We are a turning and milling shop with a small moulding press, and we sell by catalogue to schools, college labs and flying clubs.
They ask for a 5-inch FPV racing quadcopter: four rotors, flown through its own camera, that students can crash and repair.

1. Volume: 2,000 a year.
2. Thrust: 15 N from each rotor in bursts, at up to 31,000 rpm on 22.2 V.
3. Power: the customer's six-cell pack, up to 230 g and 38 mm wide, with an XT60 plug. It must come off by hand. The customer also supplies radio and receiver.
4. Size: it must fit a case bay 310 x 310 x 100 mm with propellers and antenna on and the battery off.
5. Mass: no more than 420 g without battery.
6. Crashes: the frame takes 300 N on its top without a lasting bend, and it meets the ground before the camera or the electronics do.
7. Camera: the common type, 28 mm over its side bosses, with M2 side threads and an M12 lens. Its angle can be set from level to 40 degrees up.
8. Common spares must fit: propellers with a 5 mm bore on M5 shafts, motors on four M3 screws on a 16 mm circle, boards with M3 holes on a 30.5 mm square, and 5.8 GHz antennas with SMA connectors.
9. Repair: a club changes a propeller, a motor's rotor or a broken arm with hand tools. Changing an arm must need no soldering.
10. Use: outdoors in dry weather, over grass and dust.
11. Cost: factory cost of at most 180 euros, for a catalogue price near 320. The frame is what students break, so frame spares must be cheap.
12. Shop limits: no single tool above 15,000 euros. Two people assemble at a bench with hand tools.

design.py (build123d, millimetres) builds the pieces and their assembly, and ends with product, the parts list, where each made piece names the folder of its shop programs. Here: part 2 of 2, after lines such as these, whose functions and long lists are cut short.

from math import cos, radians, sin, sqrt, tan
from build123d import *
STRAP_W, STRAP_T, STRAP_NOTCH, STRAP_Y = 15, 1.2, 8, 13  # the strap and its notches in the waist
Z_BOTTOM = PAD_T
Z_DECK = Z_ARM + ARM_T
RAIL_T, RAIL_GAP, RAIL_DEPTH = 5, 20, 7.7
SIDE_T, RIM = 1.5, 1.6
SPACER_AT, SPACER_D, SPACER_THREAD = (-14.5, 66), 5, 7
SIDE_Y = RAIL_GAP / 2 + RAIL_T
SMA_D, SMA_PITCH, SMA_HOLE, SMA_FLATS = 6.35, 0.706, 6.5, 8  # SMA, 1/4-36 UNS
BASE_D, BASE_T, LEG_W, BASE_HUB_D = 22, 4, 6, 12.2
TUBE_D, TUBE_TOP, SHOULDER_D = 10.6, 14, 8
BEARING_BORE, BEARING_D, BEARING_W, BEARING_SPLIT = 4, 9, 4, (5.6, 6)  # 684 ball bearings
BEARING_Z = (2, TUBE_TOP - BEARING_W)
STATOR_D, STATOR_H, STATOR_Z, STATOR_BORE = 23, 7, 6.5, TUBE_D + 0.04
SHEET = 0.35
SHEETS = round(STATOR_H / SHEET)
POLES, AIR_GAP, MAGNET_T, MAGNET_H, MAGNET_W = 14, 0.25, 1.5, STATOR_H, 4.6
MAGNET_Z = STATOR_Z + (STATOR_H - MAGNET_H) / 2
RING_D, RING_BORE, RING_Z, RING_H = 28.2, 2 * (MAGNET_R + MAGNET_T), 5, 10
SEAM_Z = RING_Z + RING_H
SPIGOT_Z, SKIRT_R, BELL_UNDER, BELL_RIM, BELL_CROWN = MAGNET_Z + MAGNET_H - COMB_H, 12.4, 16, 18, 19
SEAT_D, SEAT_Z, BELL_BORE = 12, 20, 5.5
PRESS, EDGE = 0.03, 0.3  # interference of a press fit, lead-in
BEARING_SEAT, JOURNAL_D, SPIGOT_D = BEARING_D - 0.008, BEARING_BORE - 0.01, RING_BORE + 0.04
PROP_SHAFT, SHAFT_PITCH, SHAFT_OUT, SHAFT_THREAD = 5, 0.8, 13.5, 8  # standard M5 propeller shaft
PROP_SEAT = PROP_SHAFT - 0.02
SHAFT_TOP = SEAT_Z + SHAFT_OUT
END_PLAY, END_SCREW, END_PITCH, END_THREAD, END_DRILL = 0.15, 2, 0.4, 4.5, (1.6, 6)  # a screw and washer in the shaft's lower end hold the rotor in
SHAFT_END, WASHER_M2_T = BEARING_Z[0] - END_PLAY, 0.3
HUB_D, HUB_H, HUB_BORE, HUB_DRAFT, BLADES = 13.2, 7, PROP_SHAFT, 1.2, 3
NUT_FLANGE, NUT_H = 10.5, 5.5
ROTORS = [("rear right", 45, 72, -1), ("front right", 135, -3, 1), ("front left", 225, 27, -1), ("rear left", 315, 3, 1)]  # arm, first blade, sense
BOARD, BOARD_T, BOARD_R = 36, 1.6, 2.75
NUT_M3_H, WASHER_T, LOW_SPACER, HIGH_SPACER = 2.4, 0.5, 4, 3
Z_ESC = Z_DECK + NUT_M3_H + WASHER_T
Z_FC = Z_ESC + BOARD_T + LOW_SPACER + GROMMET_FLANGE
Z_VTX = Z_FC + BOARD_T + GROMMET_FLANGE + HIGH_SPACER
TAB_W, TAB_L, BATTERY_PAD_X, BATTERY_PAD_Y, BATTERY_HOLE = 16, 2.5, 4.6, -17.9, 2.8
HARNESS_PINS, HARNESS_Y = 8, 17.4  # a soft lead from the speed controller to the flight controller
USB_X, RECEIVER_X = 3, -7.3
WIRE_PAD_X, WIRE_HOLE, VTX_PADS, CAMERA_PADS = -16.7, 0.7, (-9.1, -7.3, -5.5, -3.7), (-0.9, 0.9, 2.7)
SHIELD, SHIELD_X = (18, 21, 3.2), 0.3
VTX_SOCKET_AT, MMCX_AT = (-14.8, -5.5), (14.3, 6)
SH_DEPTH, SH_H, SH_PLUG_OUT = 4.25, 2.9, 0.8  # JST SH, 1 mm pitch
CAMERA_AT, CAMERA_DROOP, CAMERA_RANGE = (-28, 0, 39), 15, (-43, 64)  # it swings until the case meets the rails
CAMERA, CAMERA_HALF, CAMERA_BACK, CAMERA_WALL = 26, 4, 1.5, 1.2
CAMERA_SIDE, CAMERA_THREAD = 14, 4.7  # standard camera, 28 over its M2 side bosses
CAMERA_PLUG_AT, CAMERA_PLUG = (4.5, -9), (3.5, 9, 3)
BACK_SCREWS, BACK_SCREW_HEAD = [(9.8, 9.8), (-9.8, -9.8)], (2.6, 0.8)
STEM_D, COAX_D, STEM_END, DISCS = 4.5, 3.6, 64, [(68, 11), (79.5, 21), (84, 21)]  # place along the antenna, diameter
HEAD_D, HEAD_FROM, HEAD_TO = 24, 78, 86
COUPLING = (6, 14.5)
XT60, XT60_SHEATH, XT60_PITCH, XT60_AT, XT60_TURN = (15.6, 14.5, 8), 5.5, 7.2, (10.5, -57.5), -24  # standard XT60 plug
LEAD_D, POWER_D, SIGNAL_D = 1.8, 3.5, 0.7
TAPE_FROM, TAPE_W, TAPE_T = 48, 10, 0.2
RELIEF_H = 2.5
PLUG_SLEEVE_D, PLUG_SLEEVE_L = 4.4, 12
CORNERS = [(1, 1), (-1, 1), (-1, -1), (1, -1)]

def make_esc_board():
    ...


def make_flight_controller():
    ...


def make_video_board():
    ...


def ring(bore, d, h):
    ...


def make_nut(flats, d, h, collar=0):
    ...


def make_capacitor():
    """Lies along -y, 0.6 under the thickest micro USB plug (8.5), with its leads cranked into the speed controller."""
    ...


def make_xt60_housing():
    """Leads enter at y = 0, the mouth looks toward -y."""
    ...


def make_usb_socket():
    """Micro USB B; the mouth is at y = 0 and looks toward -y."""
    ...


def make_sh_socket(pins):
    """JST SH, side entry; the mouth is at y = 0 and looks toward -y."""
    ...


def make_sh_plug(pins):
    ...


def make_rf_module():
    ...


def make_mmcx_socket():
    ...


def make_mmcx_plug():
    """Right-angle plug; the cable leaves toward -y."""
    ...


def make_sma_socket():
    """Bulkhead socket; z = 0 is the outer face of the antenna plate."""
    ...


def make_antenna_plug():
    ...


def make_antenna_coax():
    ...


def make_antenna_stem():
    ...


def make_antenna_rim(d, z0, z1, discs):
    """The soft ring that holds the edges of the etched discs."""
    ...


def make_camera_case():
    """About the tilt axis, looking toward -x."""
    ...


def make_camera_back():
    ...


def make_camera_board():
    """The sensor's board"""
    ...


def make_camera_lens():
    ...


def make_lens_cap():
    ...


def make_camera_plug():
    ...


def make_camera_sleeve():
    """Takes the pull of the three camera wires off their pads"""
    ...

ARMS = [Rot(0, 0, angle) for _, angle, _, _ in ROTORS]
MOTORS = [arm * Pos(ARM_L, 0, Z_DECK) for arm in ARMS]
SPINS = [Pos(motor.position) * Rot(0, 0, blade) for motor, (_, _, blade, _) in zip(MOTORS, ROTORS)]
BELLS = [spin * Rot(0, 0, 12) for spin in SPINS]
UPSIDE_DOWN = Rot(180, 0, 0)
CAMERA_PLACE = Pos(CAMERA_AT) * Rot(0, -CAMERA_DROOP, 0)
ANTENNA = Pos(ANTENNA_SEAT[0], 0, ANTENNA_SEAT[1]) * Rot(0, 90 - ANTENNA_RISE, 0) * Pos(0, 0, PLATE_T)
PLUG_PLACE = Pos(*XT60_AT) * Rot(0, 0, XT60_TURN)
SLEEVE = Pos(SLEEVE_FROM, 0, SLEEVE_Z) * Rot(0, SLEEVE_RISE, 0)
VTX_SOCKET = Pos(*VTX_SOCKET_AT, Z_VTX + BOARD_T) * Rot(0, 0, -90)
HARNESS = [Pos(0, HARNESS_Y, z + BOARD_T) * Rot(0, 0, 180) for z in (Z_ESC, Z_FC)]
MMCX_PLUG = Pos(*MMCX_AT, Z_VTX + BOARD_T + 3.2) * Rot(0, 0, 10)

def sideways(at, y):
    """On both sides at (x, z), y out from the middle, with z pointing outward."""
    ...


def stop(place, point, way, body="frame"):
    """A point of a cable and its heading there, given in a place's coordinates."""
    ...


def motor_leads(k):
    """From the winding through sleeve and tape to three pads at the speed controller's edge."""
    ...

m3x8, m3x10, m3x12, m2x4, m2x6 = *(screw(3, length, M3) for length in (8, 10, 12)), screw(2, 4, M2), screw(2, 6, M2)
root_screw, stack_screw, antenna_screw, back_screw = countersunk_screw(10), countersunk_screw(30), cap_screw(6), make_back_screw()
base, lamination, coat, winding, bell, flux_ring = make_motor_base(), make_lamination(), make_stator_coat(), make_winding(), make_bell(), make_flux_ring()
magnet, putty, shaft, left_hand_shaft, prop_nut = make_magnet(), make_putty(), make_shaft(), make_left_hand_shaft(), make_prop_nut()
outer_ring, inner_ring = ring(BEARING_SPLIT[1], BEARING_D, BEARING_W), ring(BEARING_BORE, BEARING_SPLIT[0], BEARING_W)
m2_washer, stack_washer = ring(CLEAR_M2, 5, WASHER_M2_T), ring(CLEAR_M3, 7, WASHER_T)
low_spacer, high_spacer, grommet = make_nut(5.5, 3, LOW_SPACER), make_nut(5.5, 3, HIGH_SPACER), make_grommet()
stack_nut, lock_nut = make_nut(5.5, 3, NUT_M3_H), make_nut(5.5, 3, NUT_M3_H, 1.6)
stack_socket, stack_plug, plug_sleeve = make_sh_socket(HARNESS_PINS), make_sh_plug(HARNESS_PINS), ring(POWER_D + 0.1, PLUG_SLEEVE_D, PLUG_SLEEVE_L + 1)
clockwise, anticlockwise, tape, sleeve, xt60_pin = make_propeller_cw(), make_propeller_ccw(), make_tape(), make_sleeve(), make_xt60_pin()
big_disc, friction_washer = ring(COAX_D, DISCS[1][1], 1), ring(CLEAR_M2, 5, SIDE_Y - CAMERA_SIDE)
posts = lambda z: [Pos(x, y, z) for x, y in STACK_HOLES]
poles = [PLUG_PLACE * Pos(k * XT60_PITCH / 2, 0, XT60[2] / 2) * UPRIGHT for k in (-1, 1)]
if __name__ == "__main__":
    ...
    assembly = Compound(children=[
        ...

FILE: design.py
        *[at * Pos(0, 0, STATOR_Z + k * SHEET) * lamination for at in MOTORS for k in range(SHEETS)],  # Stator lamination
        *[at * coat for at in MOTORS],  # Stator coat
        *[at * winding for at in MOTORS],  # Stator winding
        *[at * Pos(0, 0, z) * outer_ring for at in MOTORS for z in BEARING_Z],  # Bearing outer ring
        *[at * Pos(0, 0, z) * inner_ring for at in SPINS for z in BEARING_Z],  # Bearing inner ring
        *[at * left_hand_shaft for at in SPINS[0::2]],  # Left-hand motor shaft
        *[at * shaft for at in SPINS[1::2]],  # Motor shaft
        *[at * bell for at in BELLS],  # Rotor bell
        *[at * Pos(0, 0, RING_Z) * flux_ring for at in SPINS],  # Rotor flux ring
        *[at * Pos(0, 0, MAGNET_Z) * Rot(0, 0, 360 / POLES * k) * magnet for at in BELLS for k in range(POLES)],  # Rotor magnet
        *[at * Pos(0, 0, MAGNET_Z - 0.2) * putty for at in SPINS],  # Balancing putty
        *[at * Pos(0, 0, SHAFT_END - WASHER_M2_T) * m2_washer for at in SPINS],  # Shaft washer
        *[at * Pos(0, 0, SHAFT_END - WASHER_M2_T) * UPSIDE_DOWN * m2x4 for at in SPINS],  # Shaft screw, thread lock
        *[at * Pos(0, 0, SEAT_Z) * clockwise for at in SPINS[0::2]],  # Propeller CW
        *[at * Pos(0, 0, SEAT_Z) * anticlockwise for at in SPINS[1::2]],  # Propeller CCW
        *[at * Pos(0, 0, SEAT_Z + HUB_H) * prop_nut for at in SPINS[0::2]],  # Prop nut black
        *[at * Pos(0, 0, SEAT_Z + HUB_H) * prop_nut for at in SPINS[1::2]],  # Prop nut silver
        *[arm * SLEEVE * sleeve for arm in ARMS],  # Lead sleeve
        *[arm * Pos(TAPE_FROM, 0, Z_DECK) * tape for arm in ARMS],  # Arm tape
        *[at * UPSIDE_DOWN * stack_screw for at in posts(Z_BOTTOM)],  # Stack screw
        *[at * stack_nut for at in posts(Z_DECK)],  # Stack nut
        *[at * stack_washer for at in posts(Z_ESC - WASHER_T)],  # Stack washer
        *[at * low_spacer for at in posts(Z_ESC + BOARD_T)],  # Low spacer
        *[at * grommet for at in posts(Z_FC)],  # Grommet
        *[at * high_spacer for at in posts(Z_VTX - HIGH_SPACER)],  # High spacer
        *[at * lock_nut for at in posts(Z_VTX + BOARD_T)],  # Lock nut
        Pos(0, 0, Z_ESC) * make_esc_board(),  # ESC board-1
        Location() * make_capacitor(),  # Capacitor-1
        PLUG_PLACE * make_xt60_housing(),  # Battery plug-1
        *[at * xt60_pin for at in poles],  # Battery plug pin
        poles[0] * Pos(0, 0, -PLUG_SLEEVE_L) * plug_sleeve,  # Red plug sleeve-1
        poles[1] * Pos(0, 0, -PLUG_SLEEVE_L) * plug_sleeve,  # Black plug sleeve-1
        Pos(0, 0, Z_FC) * make_flight_controller(),  # Flight controller board-1
        *[at * stack_socket for at in HARNESS],  # Stack socket
        *[at * stack_plug for at in HARNESS],  # Stack plug
        Pos(USB_X, -BOARD / 2 - 0.6, Z_FC + BOARD_T) * make_usb_socket(),  # USB socket-1
        Pos(RECEIVER_X, -BOARD / 2 + 0.2, Z_FC + BOARD_T) * make_sh_socket(4),  # Receiver socket-1
        Pos(WIRE_PAD_X, CAMERA_PADS[1], Z_FC + BOARD_T) * make_camera_sleeve(),  # Camera lead sleeve-1
        Pos(0, 0, Z_VTX) * make_video_board(),  # Video transmitter board-1
        Pos(SHIELD_X, 0, Z_VTX + BOARD_T) * make_rf_module(),  # Transmitter module-1
        VTX_SOCKET * make_sh_socket(6),  # Video socket-1
        VTX_SOCKET * make_sh_plug(6),  # Video plug-1
        Pos(*MMCX_AT, Z_VTX + BOARD_T) * make_mmcx_socket(),  # MMCX socket-1
        MMCX_PLUG * make_mmcx_plug(),  # MMCX plug-1
        ANTENNA * make_sma_socket(),  # SMA socket-1
        ANTENNA * make_nut(SMA_FLATS, SMA_D, 2.2),  # SMA nut-1
        ANTENNA * make_antenna_plug(),  # Antenna plug-1
        ANTENNA * make_antenna_coax(),  # Antenna feed-1
        ANTENNA * make_antenna_stem(),  # Antenna stem-1
        ANTENNA * Pos(0, 0, DISCS[0][0]) * ring(COAX_D, DISCS[0][1], 1),  # Antenna choke disc-1
        *[ANTENNA * Pos(0, 0, z) * big_disc for z, _ in DISCS[1:]],  # Antenna disc
        ANTENNA * make_antenna_rim(DISCS[0][1] + 2, DISCS[0][0] - 0.8, DISCS[0][0] + 1.8, DISCS[:1]),  # Antenna choke rim-1
        ANTENNA * make_antenna_rim(HEAD_D, HEAD_FROM, HEAD_TO, DISCS[1:]),  # Antenna rim-1
        CAMERA_PLACE * make_camera_case(),  # Camera case-1
        CAMERA_PLACE * make_camera_back(),  # Camera back-1
        *[CAMERA_PLACE * Pos(CAMERA_HALF + CAMERA_BACK - BACK_SCREW_HEAD[1] - 0.1, *at) * Rot(0, 90, 0) * back_screw for at in BACK_SCREWS],  # Camera back screw
        CAMERA_PLACE * make_camera_board(),  # Camera sensor-1
        CAMERA_PLACE * make_camera_lens(),  # Camera lens-1
        CAMERA_PLACE * make_lens_cap(),  # Lens cap-1
        CAMERA_PLACE * make_camera_plug(),  # Camera plug-1
        *[at * friction_washer for at in sideways(CAMERA_AT[::2], CAMERA_SIDE)],  # Friction washer
        *[at * m2_washer for at in sideways(CAMERA_AT[::2], SIDE_Y + SIDE_T)],  # Camera washer
        *[at * m2x6 for at in sideways(CAMERA_AT[::2], SIDE_Y + SIDE_T + WASHER_M2_T)],  # Camera screw
    ])

    copies = lambda name, count, first=0: [f"{name}-{first + n + 1}" for n in range(count)]
    of_motor = lambda name, k, each: copies(name, each, k * each)
    made = lambda folder, material, finish: {"folder": folder, "material": material, "finish": finish}
    bought = lambda name, finish, material, grams, **more: {"bought": name, "finish": finish, "material": material, "grams": grams, **more}
    thread = lambda male, d, pitch, a, b: {"male": male, "d": d, "pitch": pitch, "from": list(a), "to": list(b)}
    fastener = lambda name: {"bought": name, "finish": "blackened steel"}
    CARBON, GOLD, BLACK, WHITE = "#1d1d1f plastic", "#b8963e brass", "black plastic", "#ece8d8 plastic"
    CAMERA_UNIT, ANTENNA_UNIT, PLUG_UNIT = "FPV camera, 26 mm CCD, 5 to 36 V 0.7 W", "pagoda antenna 5.8 GHz, SMA", "XT60 plug with sheath, 60 A"
    nut_thread = lambda **hand: [{**thread(False, PROP_SHAFT, SHAFT_PITCH, (0, 0, 0), (0, 0, NUT_H)), **hand}]
    shaft_threads = lambda **hand: [{**thread(True, PROP_SHAFT, SHAFT_PITCH, (0, 0, SHAFT_TOP), (0, 0, SHAFT_TOP - SHAFT_THREAD)), **hand},
                                    thread(False, END_SCREW, END_PITCH, (0, 0, SHAFT_END), (0, 0, SHAFT_END + END_THREAD))]
    m3_thread = lambda z0, z1: thread(False, 3, 0.5, (0, 0, z0), (0, 0, z1))
    shafts = ["Left-hand motor shaft-1", "Motor shaft-1", "Left-hand motor shaft-2", "Motor shaft-2"]
    props = ["Propeller CW-1", "Propeller CCW-1", "Propeller CW-2", "Propeller CCW-2"]
    prop_nuts = ["Prop nut black-1", "Prop nut silver-1", "Prop nut black-2", "Prop nut silver-2"]
    camera = ["Camera case-1", "Camera back-1", "Camera sensor-1", "Camera lens-1", *copies("Camera back screw", 2)]
    antenna = ["Antenna plug-1", "Antenna feed-1", "Antenna stem-1", "Antenna choke disc-1", "Antenna disc-1", "Antenna disc-2", "Antenna choke rim-1", "Antenna rim-1"]
    UP, DOWN, LEFT, RIGHT = [0, 0, 1], [0, 0, -1], [0, -1, 0], [0, 1, 0]
    put = lambda names, way, travel: {"put": [names] if isinstance(names, str) else names, "from": list(way), "travel": travel}
    heading = lambda place, way: stop(place, (0, 0, 0), way)[2]
    AFT, HERE = heading(ANTENNA, (0, 0, 1)), Location()

    def motor_steps(k):
        n = k + 1
        bearings = [[f"Bearing outer ring-{2 * k + b}", f"Bearing inner ring-{2 * k + b}"] for b in (1, 2)]
        sheets = of_motor("Stator lamination", k, SHEETS)
        return [
            # The sheets are stacked on a keyed arbor and bonded in one heat; the core is coated, wound and varnished before it meets base and bearings.
            {"group": f"stator {n}", "steps": [{"put": sheets[:1]}, *[put(sheet, UP, 10) for sheet in sheets[1:]],
                                               {"put": [f"Stator coat-{n}"], "in_place": "poured"}, {"put": [f"Stator winding-{n}"], "in_place": "wound"}]},
            # When its glue has set, the rotor is spun on its journal and balanced with putty to ISO 21940 grade G6.3 at 31,000 rpm, 0.035 g mm.
            {"group": f"rotor {n}", "steps": [{"put": [f"Rotor bell-{n}"]}, put(shafts[k], DOWN, 22), put(f"Rotor flux ring-{n}", DOWN, 15),
                                              put(of_motor("Rotor magnet", k, POLES), DOWN, 15), {"put": [f"Balancing putty-{n}"], "in_place": "poured"}]},
            {"group": f"motor {n}", "steps": [{"put": [f"Motor base-{n}"]}, put(bearings[0], DOWN, 10), put(bearings[1], UP, 10), put(f"@stator {n}", UP, 15),
                                              {"put": [f"Lead sleeve-{n}"], "in_place": "threaded"}, put(f"@rotor {n}", UP, 25),
                                              put(f"Shaft washer-{n}", DOWN, 5), put(f"Shaft screw, thread lock-{n}", DOWN, 8)]},
            put(f"@motor {n}", UP, 20), put(of_motor("Motor screw", k, 4), DOWN, 12)]

    # Rails: battery, 6S 22.2 V (25.2 V full), 60 A lasting and 160 A in bursts through the XT60 plug and two 14 AWG leads to the speed controller's tab.
    #   There is no fuse. Two shunts and an amplifier on the speed controller give the flight controller the current (12.5 mV an ampere) beside the voltage.
    #   A flat clamp holds surges to 34 V, under the capacitor's 35, the converters' 36 and the MOSFETs' 40. The battery is the owner's
    #   10 V 0.1 A for the gate drivers and 3.3 V for the four motor processors are made on the speed controller.
    #   Battery voltage, 0.7 A at most, goes up the stack lead to the flight controller, which makes 5 V 1 A for the camera. One diode from there and one
    #   from USB feed 4.5 V to the receiver and to the 3.3 V regulator (processor, gyroscope, display chip), so USB cannot reach the battery's rail.
    #   The video transmitter takes battery voltage, 0.15 A, and makes its own 5 V for the module and 3.3 V for its processor.
    # Each motor: one three-phase bridge, 45 A in bursts and cooled by the airstream, three 20 AWG leads; no brake and no encoder, the idle phase gives the rotor's angle.
    #   Its processor cuts the power when the rotor stalls, and throttles it when its own temperature sensor runs hot.
    # Stack lead: supply, ground, current signal, the four motor commands, ground.
    # Camera: 5 V, ground and video to the flight controller. Transmitter: supply, ground, video and control from it, and a coaxial pigtail to the SMA socket.
    # Stop: the owner's receiver, in its socket, disarms all four bridges; pulling the XT60 plug isolates them.
    power = lambda k, finish, middle: {"d": POWER_D, "finish": finish, "through": [
        stop(HERE, (k * BATTERY_PAD_X, BATTERY_PAD_Y, Z_ESC - POWER_D / 2), (0.1, -1, -1.2)), *[stop(HERE, *m) for m in middle],
        *[stop(PLUG_PLACE, (k * XT60_PITCH / 2, y, XT60[2] / 2), (0, -1, 0)) for y in (PLUG_SLEEVE_L, -4.5)]]}
    signal = lambda finish, *through: {"d": SIGNAL_D, "finish": finish + " plastic", "through": list(through)}
    on_fc = lambda y: stop(HERE, (WIRE_PAD_X, y, Z_FC + BOARD_T), (0, 0, -1))
    cables = [
        power(-1, "#c8362b rubber", [((-2.5, -23.5, 5.4), (0.8, -1, -0.4)), ((12, -36, 4), (0.5, -1, 0))]),
        power(1, "black rubber", [((8, -23.5, 6), (0.8, -1, -0.3)), ((20, -38, 4.3), (0.3, -1, -0.1))]),
        *[lead for k in range(4) for lead in motor_leads(k)],
        *[signal("black", stop(HARNESS[0], (x, -SH_PLUG_OUT, 1.5), (0, -1, 0)), stop(HARNESS[0], (x, -SH_PLUG_OUT - 3.5, 1.5 + (Z_FC - Z_ESC) / 2), (0, 0, 1)),
                 stop(HARNESS[1], (x, -SH_PLUG_OUT, 1.5), (0, 1, 0))) for x in (n - (HARNESS_PINS - 1) / 2 for n in range(HARNESS_PINS))],
        *[signal(colour, stop(VTX_SOCKET, (2.5 - n, -SH_PLUG_OUT, 1.5), (0, -1, 0)), stop(HERE, (WIRE_PAD_X - 1.4, y, Z_VTX + 0.2), (0.12, 0, -1)), on_fc(y))
          for n, (colour, y) in enumerate(zip(("red", "black", "yellow", "green"), VTX_PADS))],
        *[signal(colour, stop(CAMERA_PLACE, (CAMERA_HALF + CAMERA_PLUG[0], 7.5 - 1.25 * n, CAMERA_PLUG_AT[1]), (1, 0, 0), "camera"),
                 stop(CAMERA_PLACE, (9.4, 7.5 - 1.25 * n, -12.6), (-0.35, 0, -1), "camera"), stop(HERE, (-29 + n, 3 + n / 2, 17 + n), (0, -1, 0)),  # a slack loop for the tilt
                 stop(HERE, (WIRE_PAD_X - 5.2, y, Z_FC + BOARD_T + RELIEF_H), (0.1, 0, 1)), stop(HERE, (WIRE_PAD_X - 2.5, y, Z_FC + BOARD_T + RELIEF_H + 2.4), (1, 0, 0)),
                 stop(HERE, (WIRE_PAD_X, y, Z_FC + BOARD_T + RELIEF_H), (0, 0, -1)), on_fc(y))
          for n, (colour, y) in enumerate(zip(("red", "black", "yellow"), CAMERA_PADS))],
        {"d": 1.4, "finish": "#b98a6a plastic", "through": [  # its bow lets the plug be lifted out with the cage on
            stop(MMCX_PLUG, (0, -4, 1.5), (0, -1, 0)), stop(HERE, (19, -7.5, 31.5), (1, 0, -0.3)), stop(HERE, (24, -3.5, 29.5), (0.5, 1, -0.1)), stop(ANTENNA, (0, 0, -8), (0, 0, 1))]}]

    product = {
        "name": "5-inch FPV racing quadcopter drone",
        "yearly": 2000,
        "pieces": {
            "Arm plate": made("arm_plate", "phenolic laminate", CARBON),
            "Bottom plate": made("bottom_plate", "phenolic laminate", CARBON),
            "Side plate": made("side_plate", "phenolic laminate", CARBON),
            "Antenna plate": made("antenna_plate", "phenolic laminate", CARBON),
            "Battery pad": made("battery_pad", "rubber EPDM", "black rubber"),
            "Rail": made("rail", "aluminium 6061-T6", "aluminium"),
            "Motor base": made("motor_base", "aluminium 7075-T6", GOLD),
            "Stator lamination": made("lamination", "electrical steel M270-35A", "steel"),
            "Rotor bell": made("bell", "aluminium 7075-T6", GOLD),
            "Rotor flux ring": made("flux_ring", "mild steel S235", GOLD),
            "Motor shaft": {**made("shaft", "stainless steel 420", "stainless steel"), "threads": shaft_threads()},
            "Left-hand motor shaft": {**made("left_hand_shaft", "stainless steel 420", "stainless steel"), "threads": shaft_threads(left=True)},
            "Propeller CW": made("propeller_cw", "PC", "clear"),
            "Propeller CCW": made("propeller_ccw", "PC", "clear"),
            "ESC board": made("esc", "FR4", BLACK),
            "Flight controller board": made("flight_controller", "FR4", BLACK),
            "Video transmitter board": made("video_transmitter", "FR4", "#27496d plastic"),
            "Stator coat": bought("insulating epoxy resin, class H, dipped and cured 0.15 thick", "#2f6b4a plastic", "resin", 0.35),
            "Stator winding": bought("enamelled copper wire 0.5, twelve coils in delta for a 2307 brushless motor, 1850 KV, 22.2 V 40 A", "#7a3418 copper", "copper", 4.7),
            "Balancing putty": bought("epoxy balancing putty", "#2f62b0 plastic", "resin", 0.01),
            "Rotor magnet": bought("neodymium arc magnet N52H 7 x 4.6 x 1.5", "nickel", "steel", 0.36),
            "Bearing outer ring": {"bought": "BEARING 684"},
            "Bearing inner ring": {"bought": "BEARING 684"},
            "Shaft washer": {"bought": "ISO7089 M2", "finish": "brass"},
            "Shaft screw, thread lock": fastener("ISO7045 M2x4"),
            "Prop nut black": bought("flanged nylon-insert lock nut M5, low, left-hand", "blackened steel", "steel", 1.3, threads=nut_thread(left=True)),
            "Prop nut silver": bought("flanged nylon-insert lock nut M5, low, bright", "zinc steel", "steel", 1.3, threads=nut_thread()),
            "Cage spacer": bought("round aluminium standoff M3 x 20, 5 across", "aluminium", "aluminium 6061-T6", 0.75,
                                  threads=[m3_thread(0, SPACER_THREAD), m3_thread(RAIL_GAP, RAIL_GAP - SPACER_THREAD)]),
            # Screws that go into aluminium or press nuts take threadlocker
            "Motor screw": fastener("ISO7380 M3x8"),
            "Root screw": fastener("ISO10642 M3x10"),
            "Foot screw": fastener("ISO7380 M3x10"),
            "Spacer screw": fastener("ISO7380 M3x12"),
            "Antenna screw": fastener("ISO4762 M3x6"),
            "Stack screw": fastener("ISO10642 M3x30"),
            "Side screw": {"bought": "ISO7045 M2x6", "finish": "zinc steel"},
            "Camera screw": {"bought": "ISO7045 M2x6", "finish": "zinc steel"},
            "Camera washer": {"bought": "ISO7089 M2", "finish": "brass"},
            "Friction washer": bought("nylon washer 2.2 x 5 x 1", BLACK, "PA6", 0.02),
            "Press nut": fastener("CLINCH M3"),
            "Stack nut": fastener("ISO4032 M3"),
            "Lock nut": fastener("ISO10511 M3"),
            "Stack washer": {"bought": "NYLON M3", "finish": BLACK},
            # The low spacers clamp the speed controller, the high ones carry the lock nuts' force; between them the grommets are only snug
            "Low spacer": bought("nylon hexagon spacer M3 x 4, tapped through", BLACK, "PA6", 0.08, threads=[m3_thread(0, LOW_SPACER)]),
            "High spacer": bought("nylon hexagon spacer M3 x 3, tapped through", BLACK, "PA6", 0.06, threads=[m3_thread(0, HIGH_SPACER)]),
            "Grommet": bought("damping grommet M3 for a 4 mm hole", "black rubber", "silicone", 0.1),
            "Lead sleeve": bought("heat-shrink sleeve 6 x 30, glue-lined", "#2c2c2e rubber", "rubber", 0.2),
            "Red plug sleeve": bought("heat-shrink sleeve 5 x 13, glue-lined, red", "#c8362b rubber", "rubber", 0.07),
            "Black plug sleeve": bought("heat-shrink sleeve 5 x 13, glue-lined, black", "#2c2c2e rubber", "rubber", 0.07),
            "Camera lead sleeve": bought("heat-shrink sleeve 4, glue-lined", "#2c2c2e rubber", "rubber", 0.02),
            "Battery strap": bought("hook-and-loop battery strap 15 x 200", "black cloth", "webbing", 3, flexible=True),
            "Arm tape": bought("insulating tape 10 wide", "#262628 plastic", "PVC", 0.1, flexible=True),
            "Capacitor": bought("electrolytic capacitor 470 uF 35 V, 10 x 12.5, low ESR", "#17191c plastic", "aluminium", 1.6),
            "Battery plug": bought(PLUG_UNIT, "#f0cf4a plastic", "PA6", 1.8),
            "Battery plug pin": bought(PLUG_UNIT, "gold", "brass", 1.2),
            "Stack socket": bought("JST SH socket, 8 pins", WHITE, "PA6", 0.15),
            "Stack plug": bought("JST SH plug, 8 pins", WHITE, "PA6", 0.08),
            "USB socket": bought("micro USB B socket", "stainless steel", "steel", 0.3),
            "Receiver socket": bought("JST SH socket, 4 pins", WHITE, "PA6", 0.1),
            "Video socket": bought("JST SH socket, 6 pins", WHITE, "PA6", 0.12),
            "Video plug": bought("JST SH plug, 6 pins", WHITE, "PA6", 0.06),
            "Transmitter module": bought("shielded video transmitter module 5.8 GHz, 25 to 600 mW, 5 V", "#b3ad98 steel", "steel", 2.2),
            "MMCX socket": bought("MMCX socket, upright", "gold", "brass", 0.25),
            "MMCX plug": bought("MMCX plug, right angle", "gold", "brass", 0.4),
            "SMA socket": bought("SMA bulkhead socket", "gold", "brass", 2.8, threads=[thread(True, SMA_D, SMA_PITCH, (0, 0, 10), (0, 0, -1))]),
            "SMA nut": bought("SMA panel nut 1/4-36", "gold", "brass", 0.4, threads=[thread(False, SMA_D, SMA_PITCH, (0, 0, 0), (0, 0, 2.2))]),
            "Antenna plug": bought(ANTENNA_UNIT, "gold", "brass", 2.2, threads=[thread(False, SMA_D, SMA_PITCH, (0, 0, COUPLING[0]), (0, 0, 10))]),
            "Antenna feed": bought(ANTENNA_UNIT, "tin", "copper", 3.2),
            "Antenna stem": bought(ANTENNA_UNIT, BLACK, "PVC", 0.4),
            "Antenna choke disc": bought(ANTENNA_UNIT, BLACK, "FR4", 0.15),
            "Antenna disc": bought(ANTENNA_UNIT, BLACK, "FR4", 0.6),
            "Antenna choke rim": bought(ANTENNA_UNIT, "#262628 plastic", "PVC", 0.15),
            "Antenna rim": bought(ANTENNA_UNIT, "#262628 plastic", "PVC", 1.2),
            # The camera's side threads are metal inserts
            "Camera case": bought(CAMERA_UNIT, BLACK, "ABS", 3.5, threads=[thread(False, 2, 0.4, (0, s * CAMERA_SIDE, 0), (0, s * (CAMERA_SIDE - CAMERA_THREAD), 0)) for s in (1, -1)]),
            "Camera back": bought(CAMERA_UNIT, BLACK, "ABS", 1),
            "Camera back screw": bought(CAMERA_UNIT, "blackened steel", "steel", 0.04),
            "Camera sensor": bought(CAMERA_UNIT, "green plastic", "FR4", 3.5),
            "Camera lens": bought(CAMERA_UNIT, BLACK, "glass", 5),
            "Lens cap": bought("lens cap 14", "#2a2a2c rubber", "TPE", 0.5),
            "Camera plug": bought("camera plug, 1.25 pitch", WHITE, "PA6", 0.1),
        },
        "bodies": {
            "frame": ["Bottom plate-1"],
            **{f"{name} rotor": [f"{piece}-{k + 1}" for piece in ("Rotor bell", "Rotor flux ring", "Balancing putty", "Shaft washer", "Shaft screw, thread lock")]
               + of_motor("Rotor magnet", k, POLES) + of_motor("Bearing inner ring", k, 2) + [shafts[k], props[k], prop_nuts[k]] for k, (name, *_) in enumerate(ROTORS)},
            "camera": camera + ["Lens cap-1", "Camera plug-1", *copies("Camera screw", 2), *copies("Camera washer", 2), *copies("Friction washer", 2)],
        },
        "joins": [
            *[[pad, "Bottom plate-1", "glue"] for pad in copies("Battery pad", 2)],
            ["Battery strap-1", "Bottom plate-1", "tie"], ["Camera lead sleeve-1", "Flight controller board-1", "glue"],
            # The nuts' collars are knurled and cut into the laminate
            *[[f"Press nut-{k + 1}", f"Arm plate-{1 if i > 0 else 2}", "press"] for k, (i, _) in enumerate(CORNERS)],
            *[[f"Arm tape-{k + 1}", f"Arm plate-{1 if i > 0 else 2}", "glue"] for k, (i, _) in enumerate(CORNERS)],
            *[[copy, f"Motor base-{k + 1}", "glue"] for k in range(4) for copy in of_motor("Stator lamination", k, SHEETS)],
            *[[f"Stator lamination-{n}", f"Stator lamination-{n + 1}", "glue"] for n in range(1, 4 * SHEETS) if n % SHEETS],
            *[[f"Stator coat-{k + 1}", f"Stator lamination-{(k + 1) * SHEETS}", "glue"] for k in range(4)],
            *[[f"{piece}-{k + 1}", f"{other}-{k + 1}", "glue"] for k in range(4)
              for piece, other in (("Stator winding", "Stator coat"), ("Lead sleeve", "Motor base"), ("Balancing putty", "Rotor flux ring"))],
            # The inner rings are a close sliding fit between collar and washer, so that the rotor lifts out.
            *[[copy, f"Motor base-{k + 1}", "press"] for k in range(4) for copy in of_motor("Bearing outer ring", k, 2)],
            # The flux ring's seat also takes retaining compound
            *[[copy, f"Rotor bell-{k + 1}", "press"] for k in range(4) for copy in (shafts[k], f"Rotor flux ring-{k + 1}")],
            *[[copy, f"Rotor flux ring-{k + 1}", "glue"] for k in range(4) for copy in of_motor("Rotor magnet", k, POLES)],
            ["Red plug sleeve-1", "Battery plug-1", "glue"], ["Black plug sleeve-1", "Battery plug-1", "glue"],
            *[[copy, "ESC board-1", "solder"] for copy in ("Capacitor-1", "Stack socket-1")],
            *[[copy, "Flight controller board-1", "solder"] for copy in ("Stack socket-2", "USB socket-1", "Receiver socket-1")],
            *[[f"{piece}-1", "Video transmitter board-1", "solder"] for piece in ("Transmitter module", "Video socket", "MMCX socket")],
            # All these come off by hand, the cap before each flight; the MMCX plug holds by a snap ring
            *[[f"Stack plug-{n}", f"Stack socket-{n}", "press"] for n in (1, 2)],
            ["Video plug-1", "Video socket-1", "press"], ["MMCX plug-1", "MMCX socket-1", "press"],
            ["Camera plug-1", "Camera back-1", "press"], ["Lens cap-1", "Camera lens-1", "press"],
        ],
        "joints": [
            *[{"name": name, "type": "hinge", "on": "frame", "moves": f"{name} rotor", "at": list(at.position + Vector(0, 0, TUBE_TOP)), "axis": UP} for (name, *_), at in zip(ROTORS, MOTORS)],
            # The tilt is set with both side screws slackened, and holds when they are tightened.
            {"name": "camera tilt", "type": "hinge", "on": "frame", "moves": "camera", "at": list(CAMERA_AT), "axis": RIGHT, "range": list(CAMERA_RANGE),
             "holds_by": ["Friction washer-1", "Side plate-1"]},
        ],
        "stops": [{"joint": "camera tilt", "at": end, "between": ["Camera case-1", "Rail-1"]} for end in CAMERA_RANGE],
        # The rated torque holds only in the airstream of flight.
        "drives": [{"joint": name, "by": [f"Stator winding-{k + 1}", f"Rotor flux ring-{k + 1}"], "rated": 0.12, "peak": 0.2, "speed": 31000 * 6, "brake": False} for k, (name, *_) in enumerate(ROTORS)],
        "tools": [{"on": "Battery strap-1", "at": [0, 0, Z_BOTTOM - STRAP_T], "payload_kg": 0.23}],  # the owner's battery
        "balances": True,
        "cables": cables,
        "order": [
            {"put": ["Bottom plate-1"]}, put("Arm plate-1", UP, 10), put("Arm plate-2", UP, 10),
            put(copies("Press nut", 4), UP, 5), put(copies("Root screw", 4), DOWN, 12), put(copies("Stack screw", 4), DOWN, 35), put(copies("Stack nut", 4), UP, 30),
            *[step for k in range(4) for step in motor_steps(k)],
            put(copies("Battery pad", 2), DOWN, 5), {"put": ["Battery strap-1"], "in_place": "wound"}, put(copies("Stack washer", 4), UP, 25),
            {"group": "speed controller", "steps": [{"put": ["ESC board-1"]}, put("Stack socket-1", UP, 5), put("Capacitor-1", UP, 10)]}, put("@speed controller", UP, 30),
            put(["Battery plug-1", *copies("Battery plug pin", 2)], UP, 20), {"put": ["Red plug sleeve-1", "Black plug sleeve-1"], "in_place": "threaded"},
            {"put": copies("Arm tape", 4), "in_place": "wound"}, put(copies("Low spacer", 4), UP, 25),
            {"group": "flight controller", "steps": [{"put": ["Flight controller board-1"]}, put(["USB socket-1", "Receiver socket-1", "Stack socket-2", "Camera lead sleeve-1"], UP, 5),
                                                     put(copies("Grommet", 4), UP, 8)]},
            put("@flight controller", UP, 25), put(copies("Stack plug", 2), RIGHT, 6), put(copies("High spacer", 4), UP, 15),
            {"group": "video transmitter", "steps": [{"put": ["Video transmitter board-1"]}, put(["Transmitter module-1", "Video socket-1", "MMCX socket-1"], UP, 5)]},
            put("@video transmitter", UP, 15), put(copies("Lock nut", 4), UP, 10), put("Video plug-1", [-1, 0, 0], 6),
            {"group": "antenna mount", "steps": [{"put": ["Antenna plate-1"]}, put("SMA socket-1", [-c for c in AFT], 15), put("SMA nut-1", AFT, 12)]},
            {"group": "camera", "steps": [{"put": camera}, put("Lens cap-1", heading(CAMERA_PLACE, (-1, 0, 0)), 8)]},
            {"group": "cage", "steps": [{"put": ["Rail-1"]}, put("Side plate-1", LEFT, 5), put("Side screw-1", LEFT, 10), put("Cage spacer-1", RIGHT, 10), put("Spacer screw-1", LEFT, 14),
                                        put("Friction washer-1", RIGHT, 10), put("@camera", RIGHT, 35), put("Friction washer-2", RIGHT, 5),
                                        put("Rail-2", RIGHT, 10), put("Side plate-2", RIGHT, 5), put(["Side screw-2", "Spacer screw-2"], RIGHT, 14),
                                        put("Camera washer-1", LEFT, 5), put("Camera screw-1", LEFT, 10), put("Camera washer-2", RIGHT, 5), put("Camera screw-2", RIGHT, 10),
                                        put("@antenna mount", AFT, 15), put(copies("Antenna screw", 2), AFT, 10)]},
            put("@cage", UP, 50), put(copies("Foot screw", 4), DOWN, 14),
            # The two plugs that tie the cage to the stack go in last, through the gap between the rails, and come out first.
            put("MMCX plug-1", UP, 5), put("Camera plug-1", heading(CAMERA_PLACE, (1, 0, 0)), 5),
            put(antenna, AFT, 10), put(props, UP, 20), put(prop_nuts, UP, 10),
        ],
        "show": [
            {"move": {"camera tilt": 45}, "seconds": 1.2},
            {"move": {name: sense * 720 for name, _, _, sense in ROTORS}, "seconds": 1.8},
            {"move": {name: sense * 3600 for name, _, _, sense in ROTORS}, "seconds": 3, "steady": True},
        ],

        "tolerances": {
            "Motor base": {"general": "ISO 2768-fH", "datums": [[BASE_D / 2 - 0.7, 0, 0], [0, BEARING_SEAT / 2, TUBE_TOP - BEARING_W / 2]],
                           "features": [*[{"at": [0, BEARING_SEAT / 2, z + BEARING_W / 2], "size": "JS6", "ra": 0.8} for z in BEARING_Z],
                                        *[{"at": [0, (BEARING_SEAT + SHOULDER_D) / 4, z], "place": 0.03} for z in (BEARING_Z[0] + BEARING_W, BEARING_Z[1])],
                                        {"at": [0, TUBE_D / 2, STATOR_Z + STATOR_H / 2], "size": "h7", "position": 0.02}]},
            "Stator lamination": {"general": "ISO 2768-fH", "datums": [[0, STATOR_BORE / 2 + 0.6, 0], [0, STATOR_BORE / 2, SHEET / 2]],
                                  "features": [{"at": [0, STATOR_BORE / 2, SHEET / 2], "size": "JS10"}]},
            **dict.fromkeys(("Motor shaft", "Left-hand motor shaft"), {
                "general": "ISO 2768-fH", "datums": [[0, (JOURNAL_D + BEARING_SPLIT[0]) / 4, TUBE_TOP], [0, JOURNAL_D / 2, TUBE_TOP - BEARING_W / 2]],
                "features": [{"at": [0, JOURNAL_D / 2, TUBE_TOP - BEARING_W / 2], "size": "h5", "ra": 0.4}, {"at": [0, JOURNAL_D / 2 - 2 * EDGE, SHAFT_END], "place": 0.03},
                             {"at": [0, (BELL_BORE + PRESS) / 2, BELL_UNDER + 2], "size": "h5", "position": 0.01},
                             {"at": [0, PROP_SEAT / 2, SEAT_Z + 2], "size": "h6", "position": 0.01}]}),
            "Rotor bell": {"general": "ISO 2768-fH", "datums": [[0, SEAT_D / 2 - 1, SEAT_Z], [0, BELL_BORE / 2, BELL_UNDER + 2]],
                           "features": [{"at": [0, BELL_BORE / 2, BELL_UNDER + 2], "size": "H7"}, {"at": [0, SPIGOT_D / 2, SEAM_Z - 0.7], "size": "h6", "position": 0.02}]},
            "Rotor flux ring": {"general": "ISO 2768-fH", "datums": [[0, (RING_D + RING_BORE) / 4, RING_H], [0, RING_BORE / 2, RING_H / 2]],
                                "features": [{"at": [0, RING_BORE / 2, RING_H / 2], "size": "H6"}]}},
        "spec": {"grams": 330, "volts": 22.2, "use": "outdoor", "rpm": 31000,
                 "loads": [{"on": base_copy, "newtons": 15, "way": UP} for base_copy in copies("Motor base", 4)],  # full thrust
                 "mates": [["Arm plate-1", "PCD 16"], ["Bottom plate-1", "holes 30.5"], ["Motor shaft-1", "M5"]]},
    }
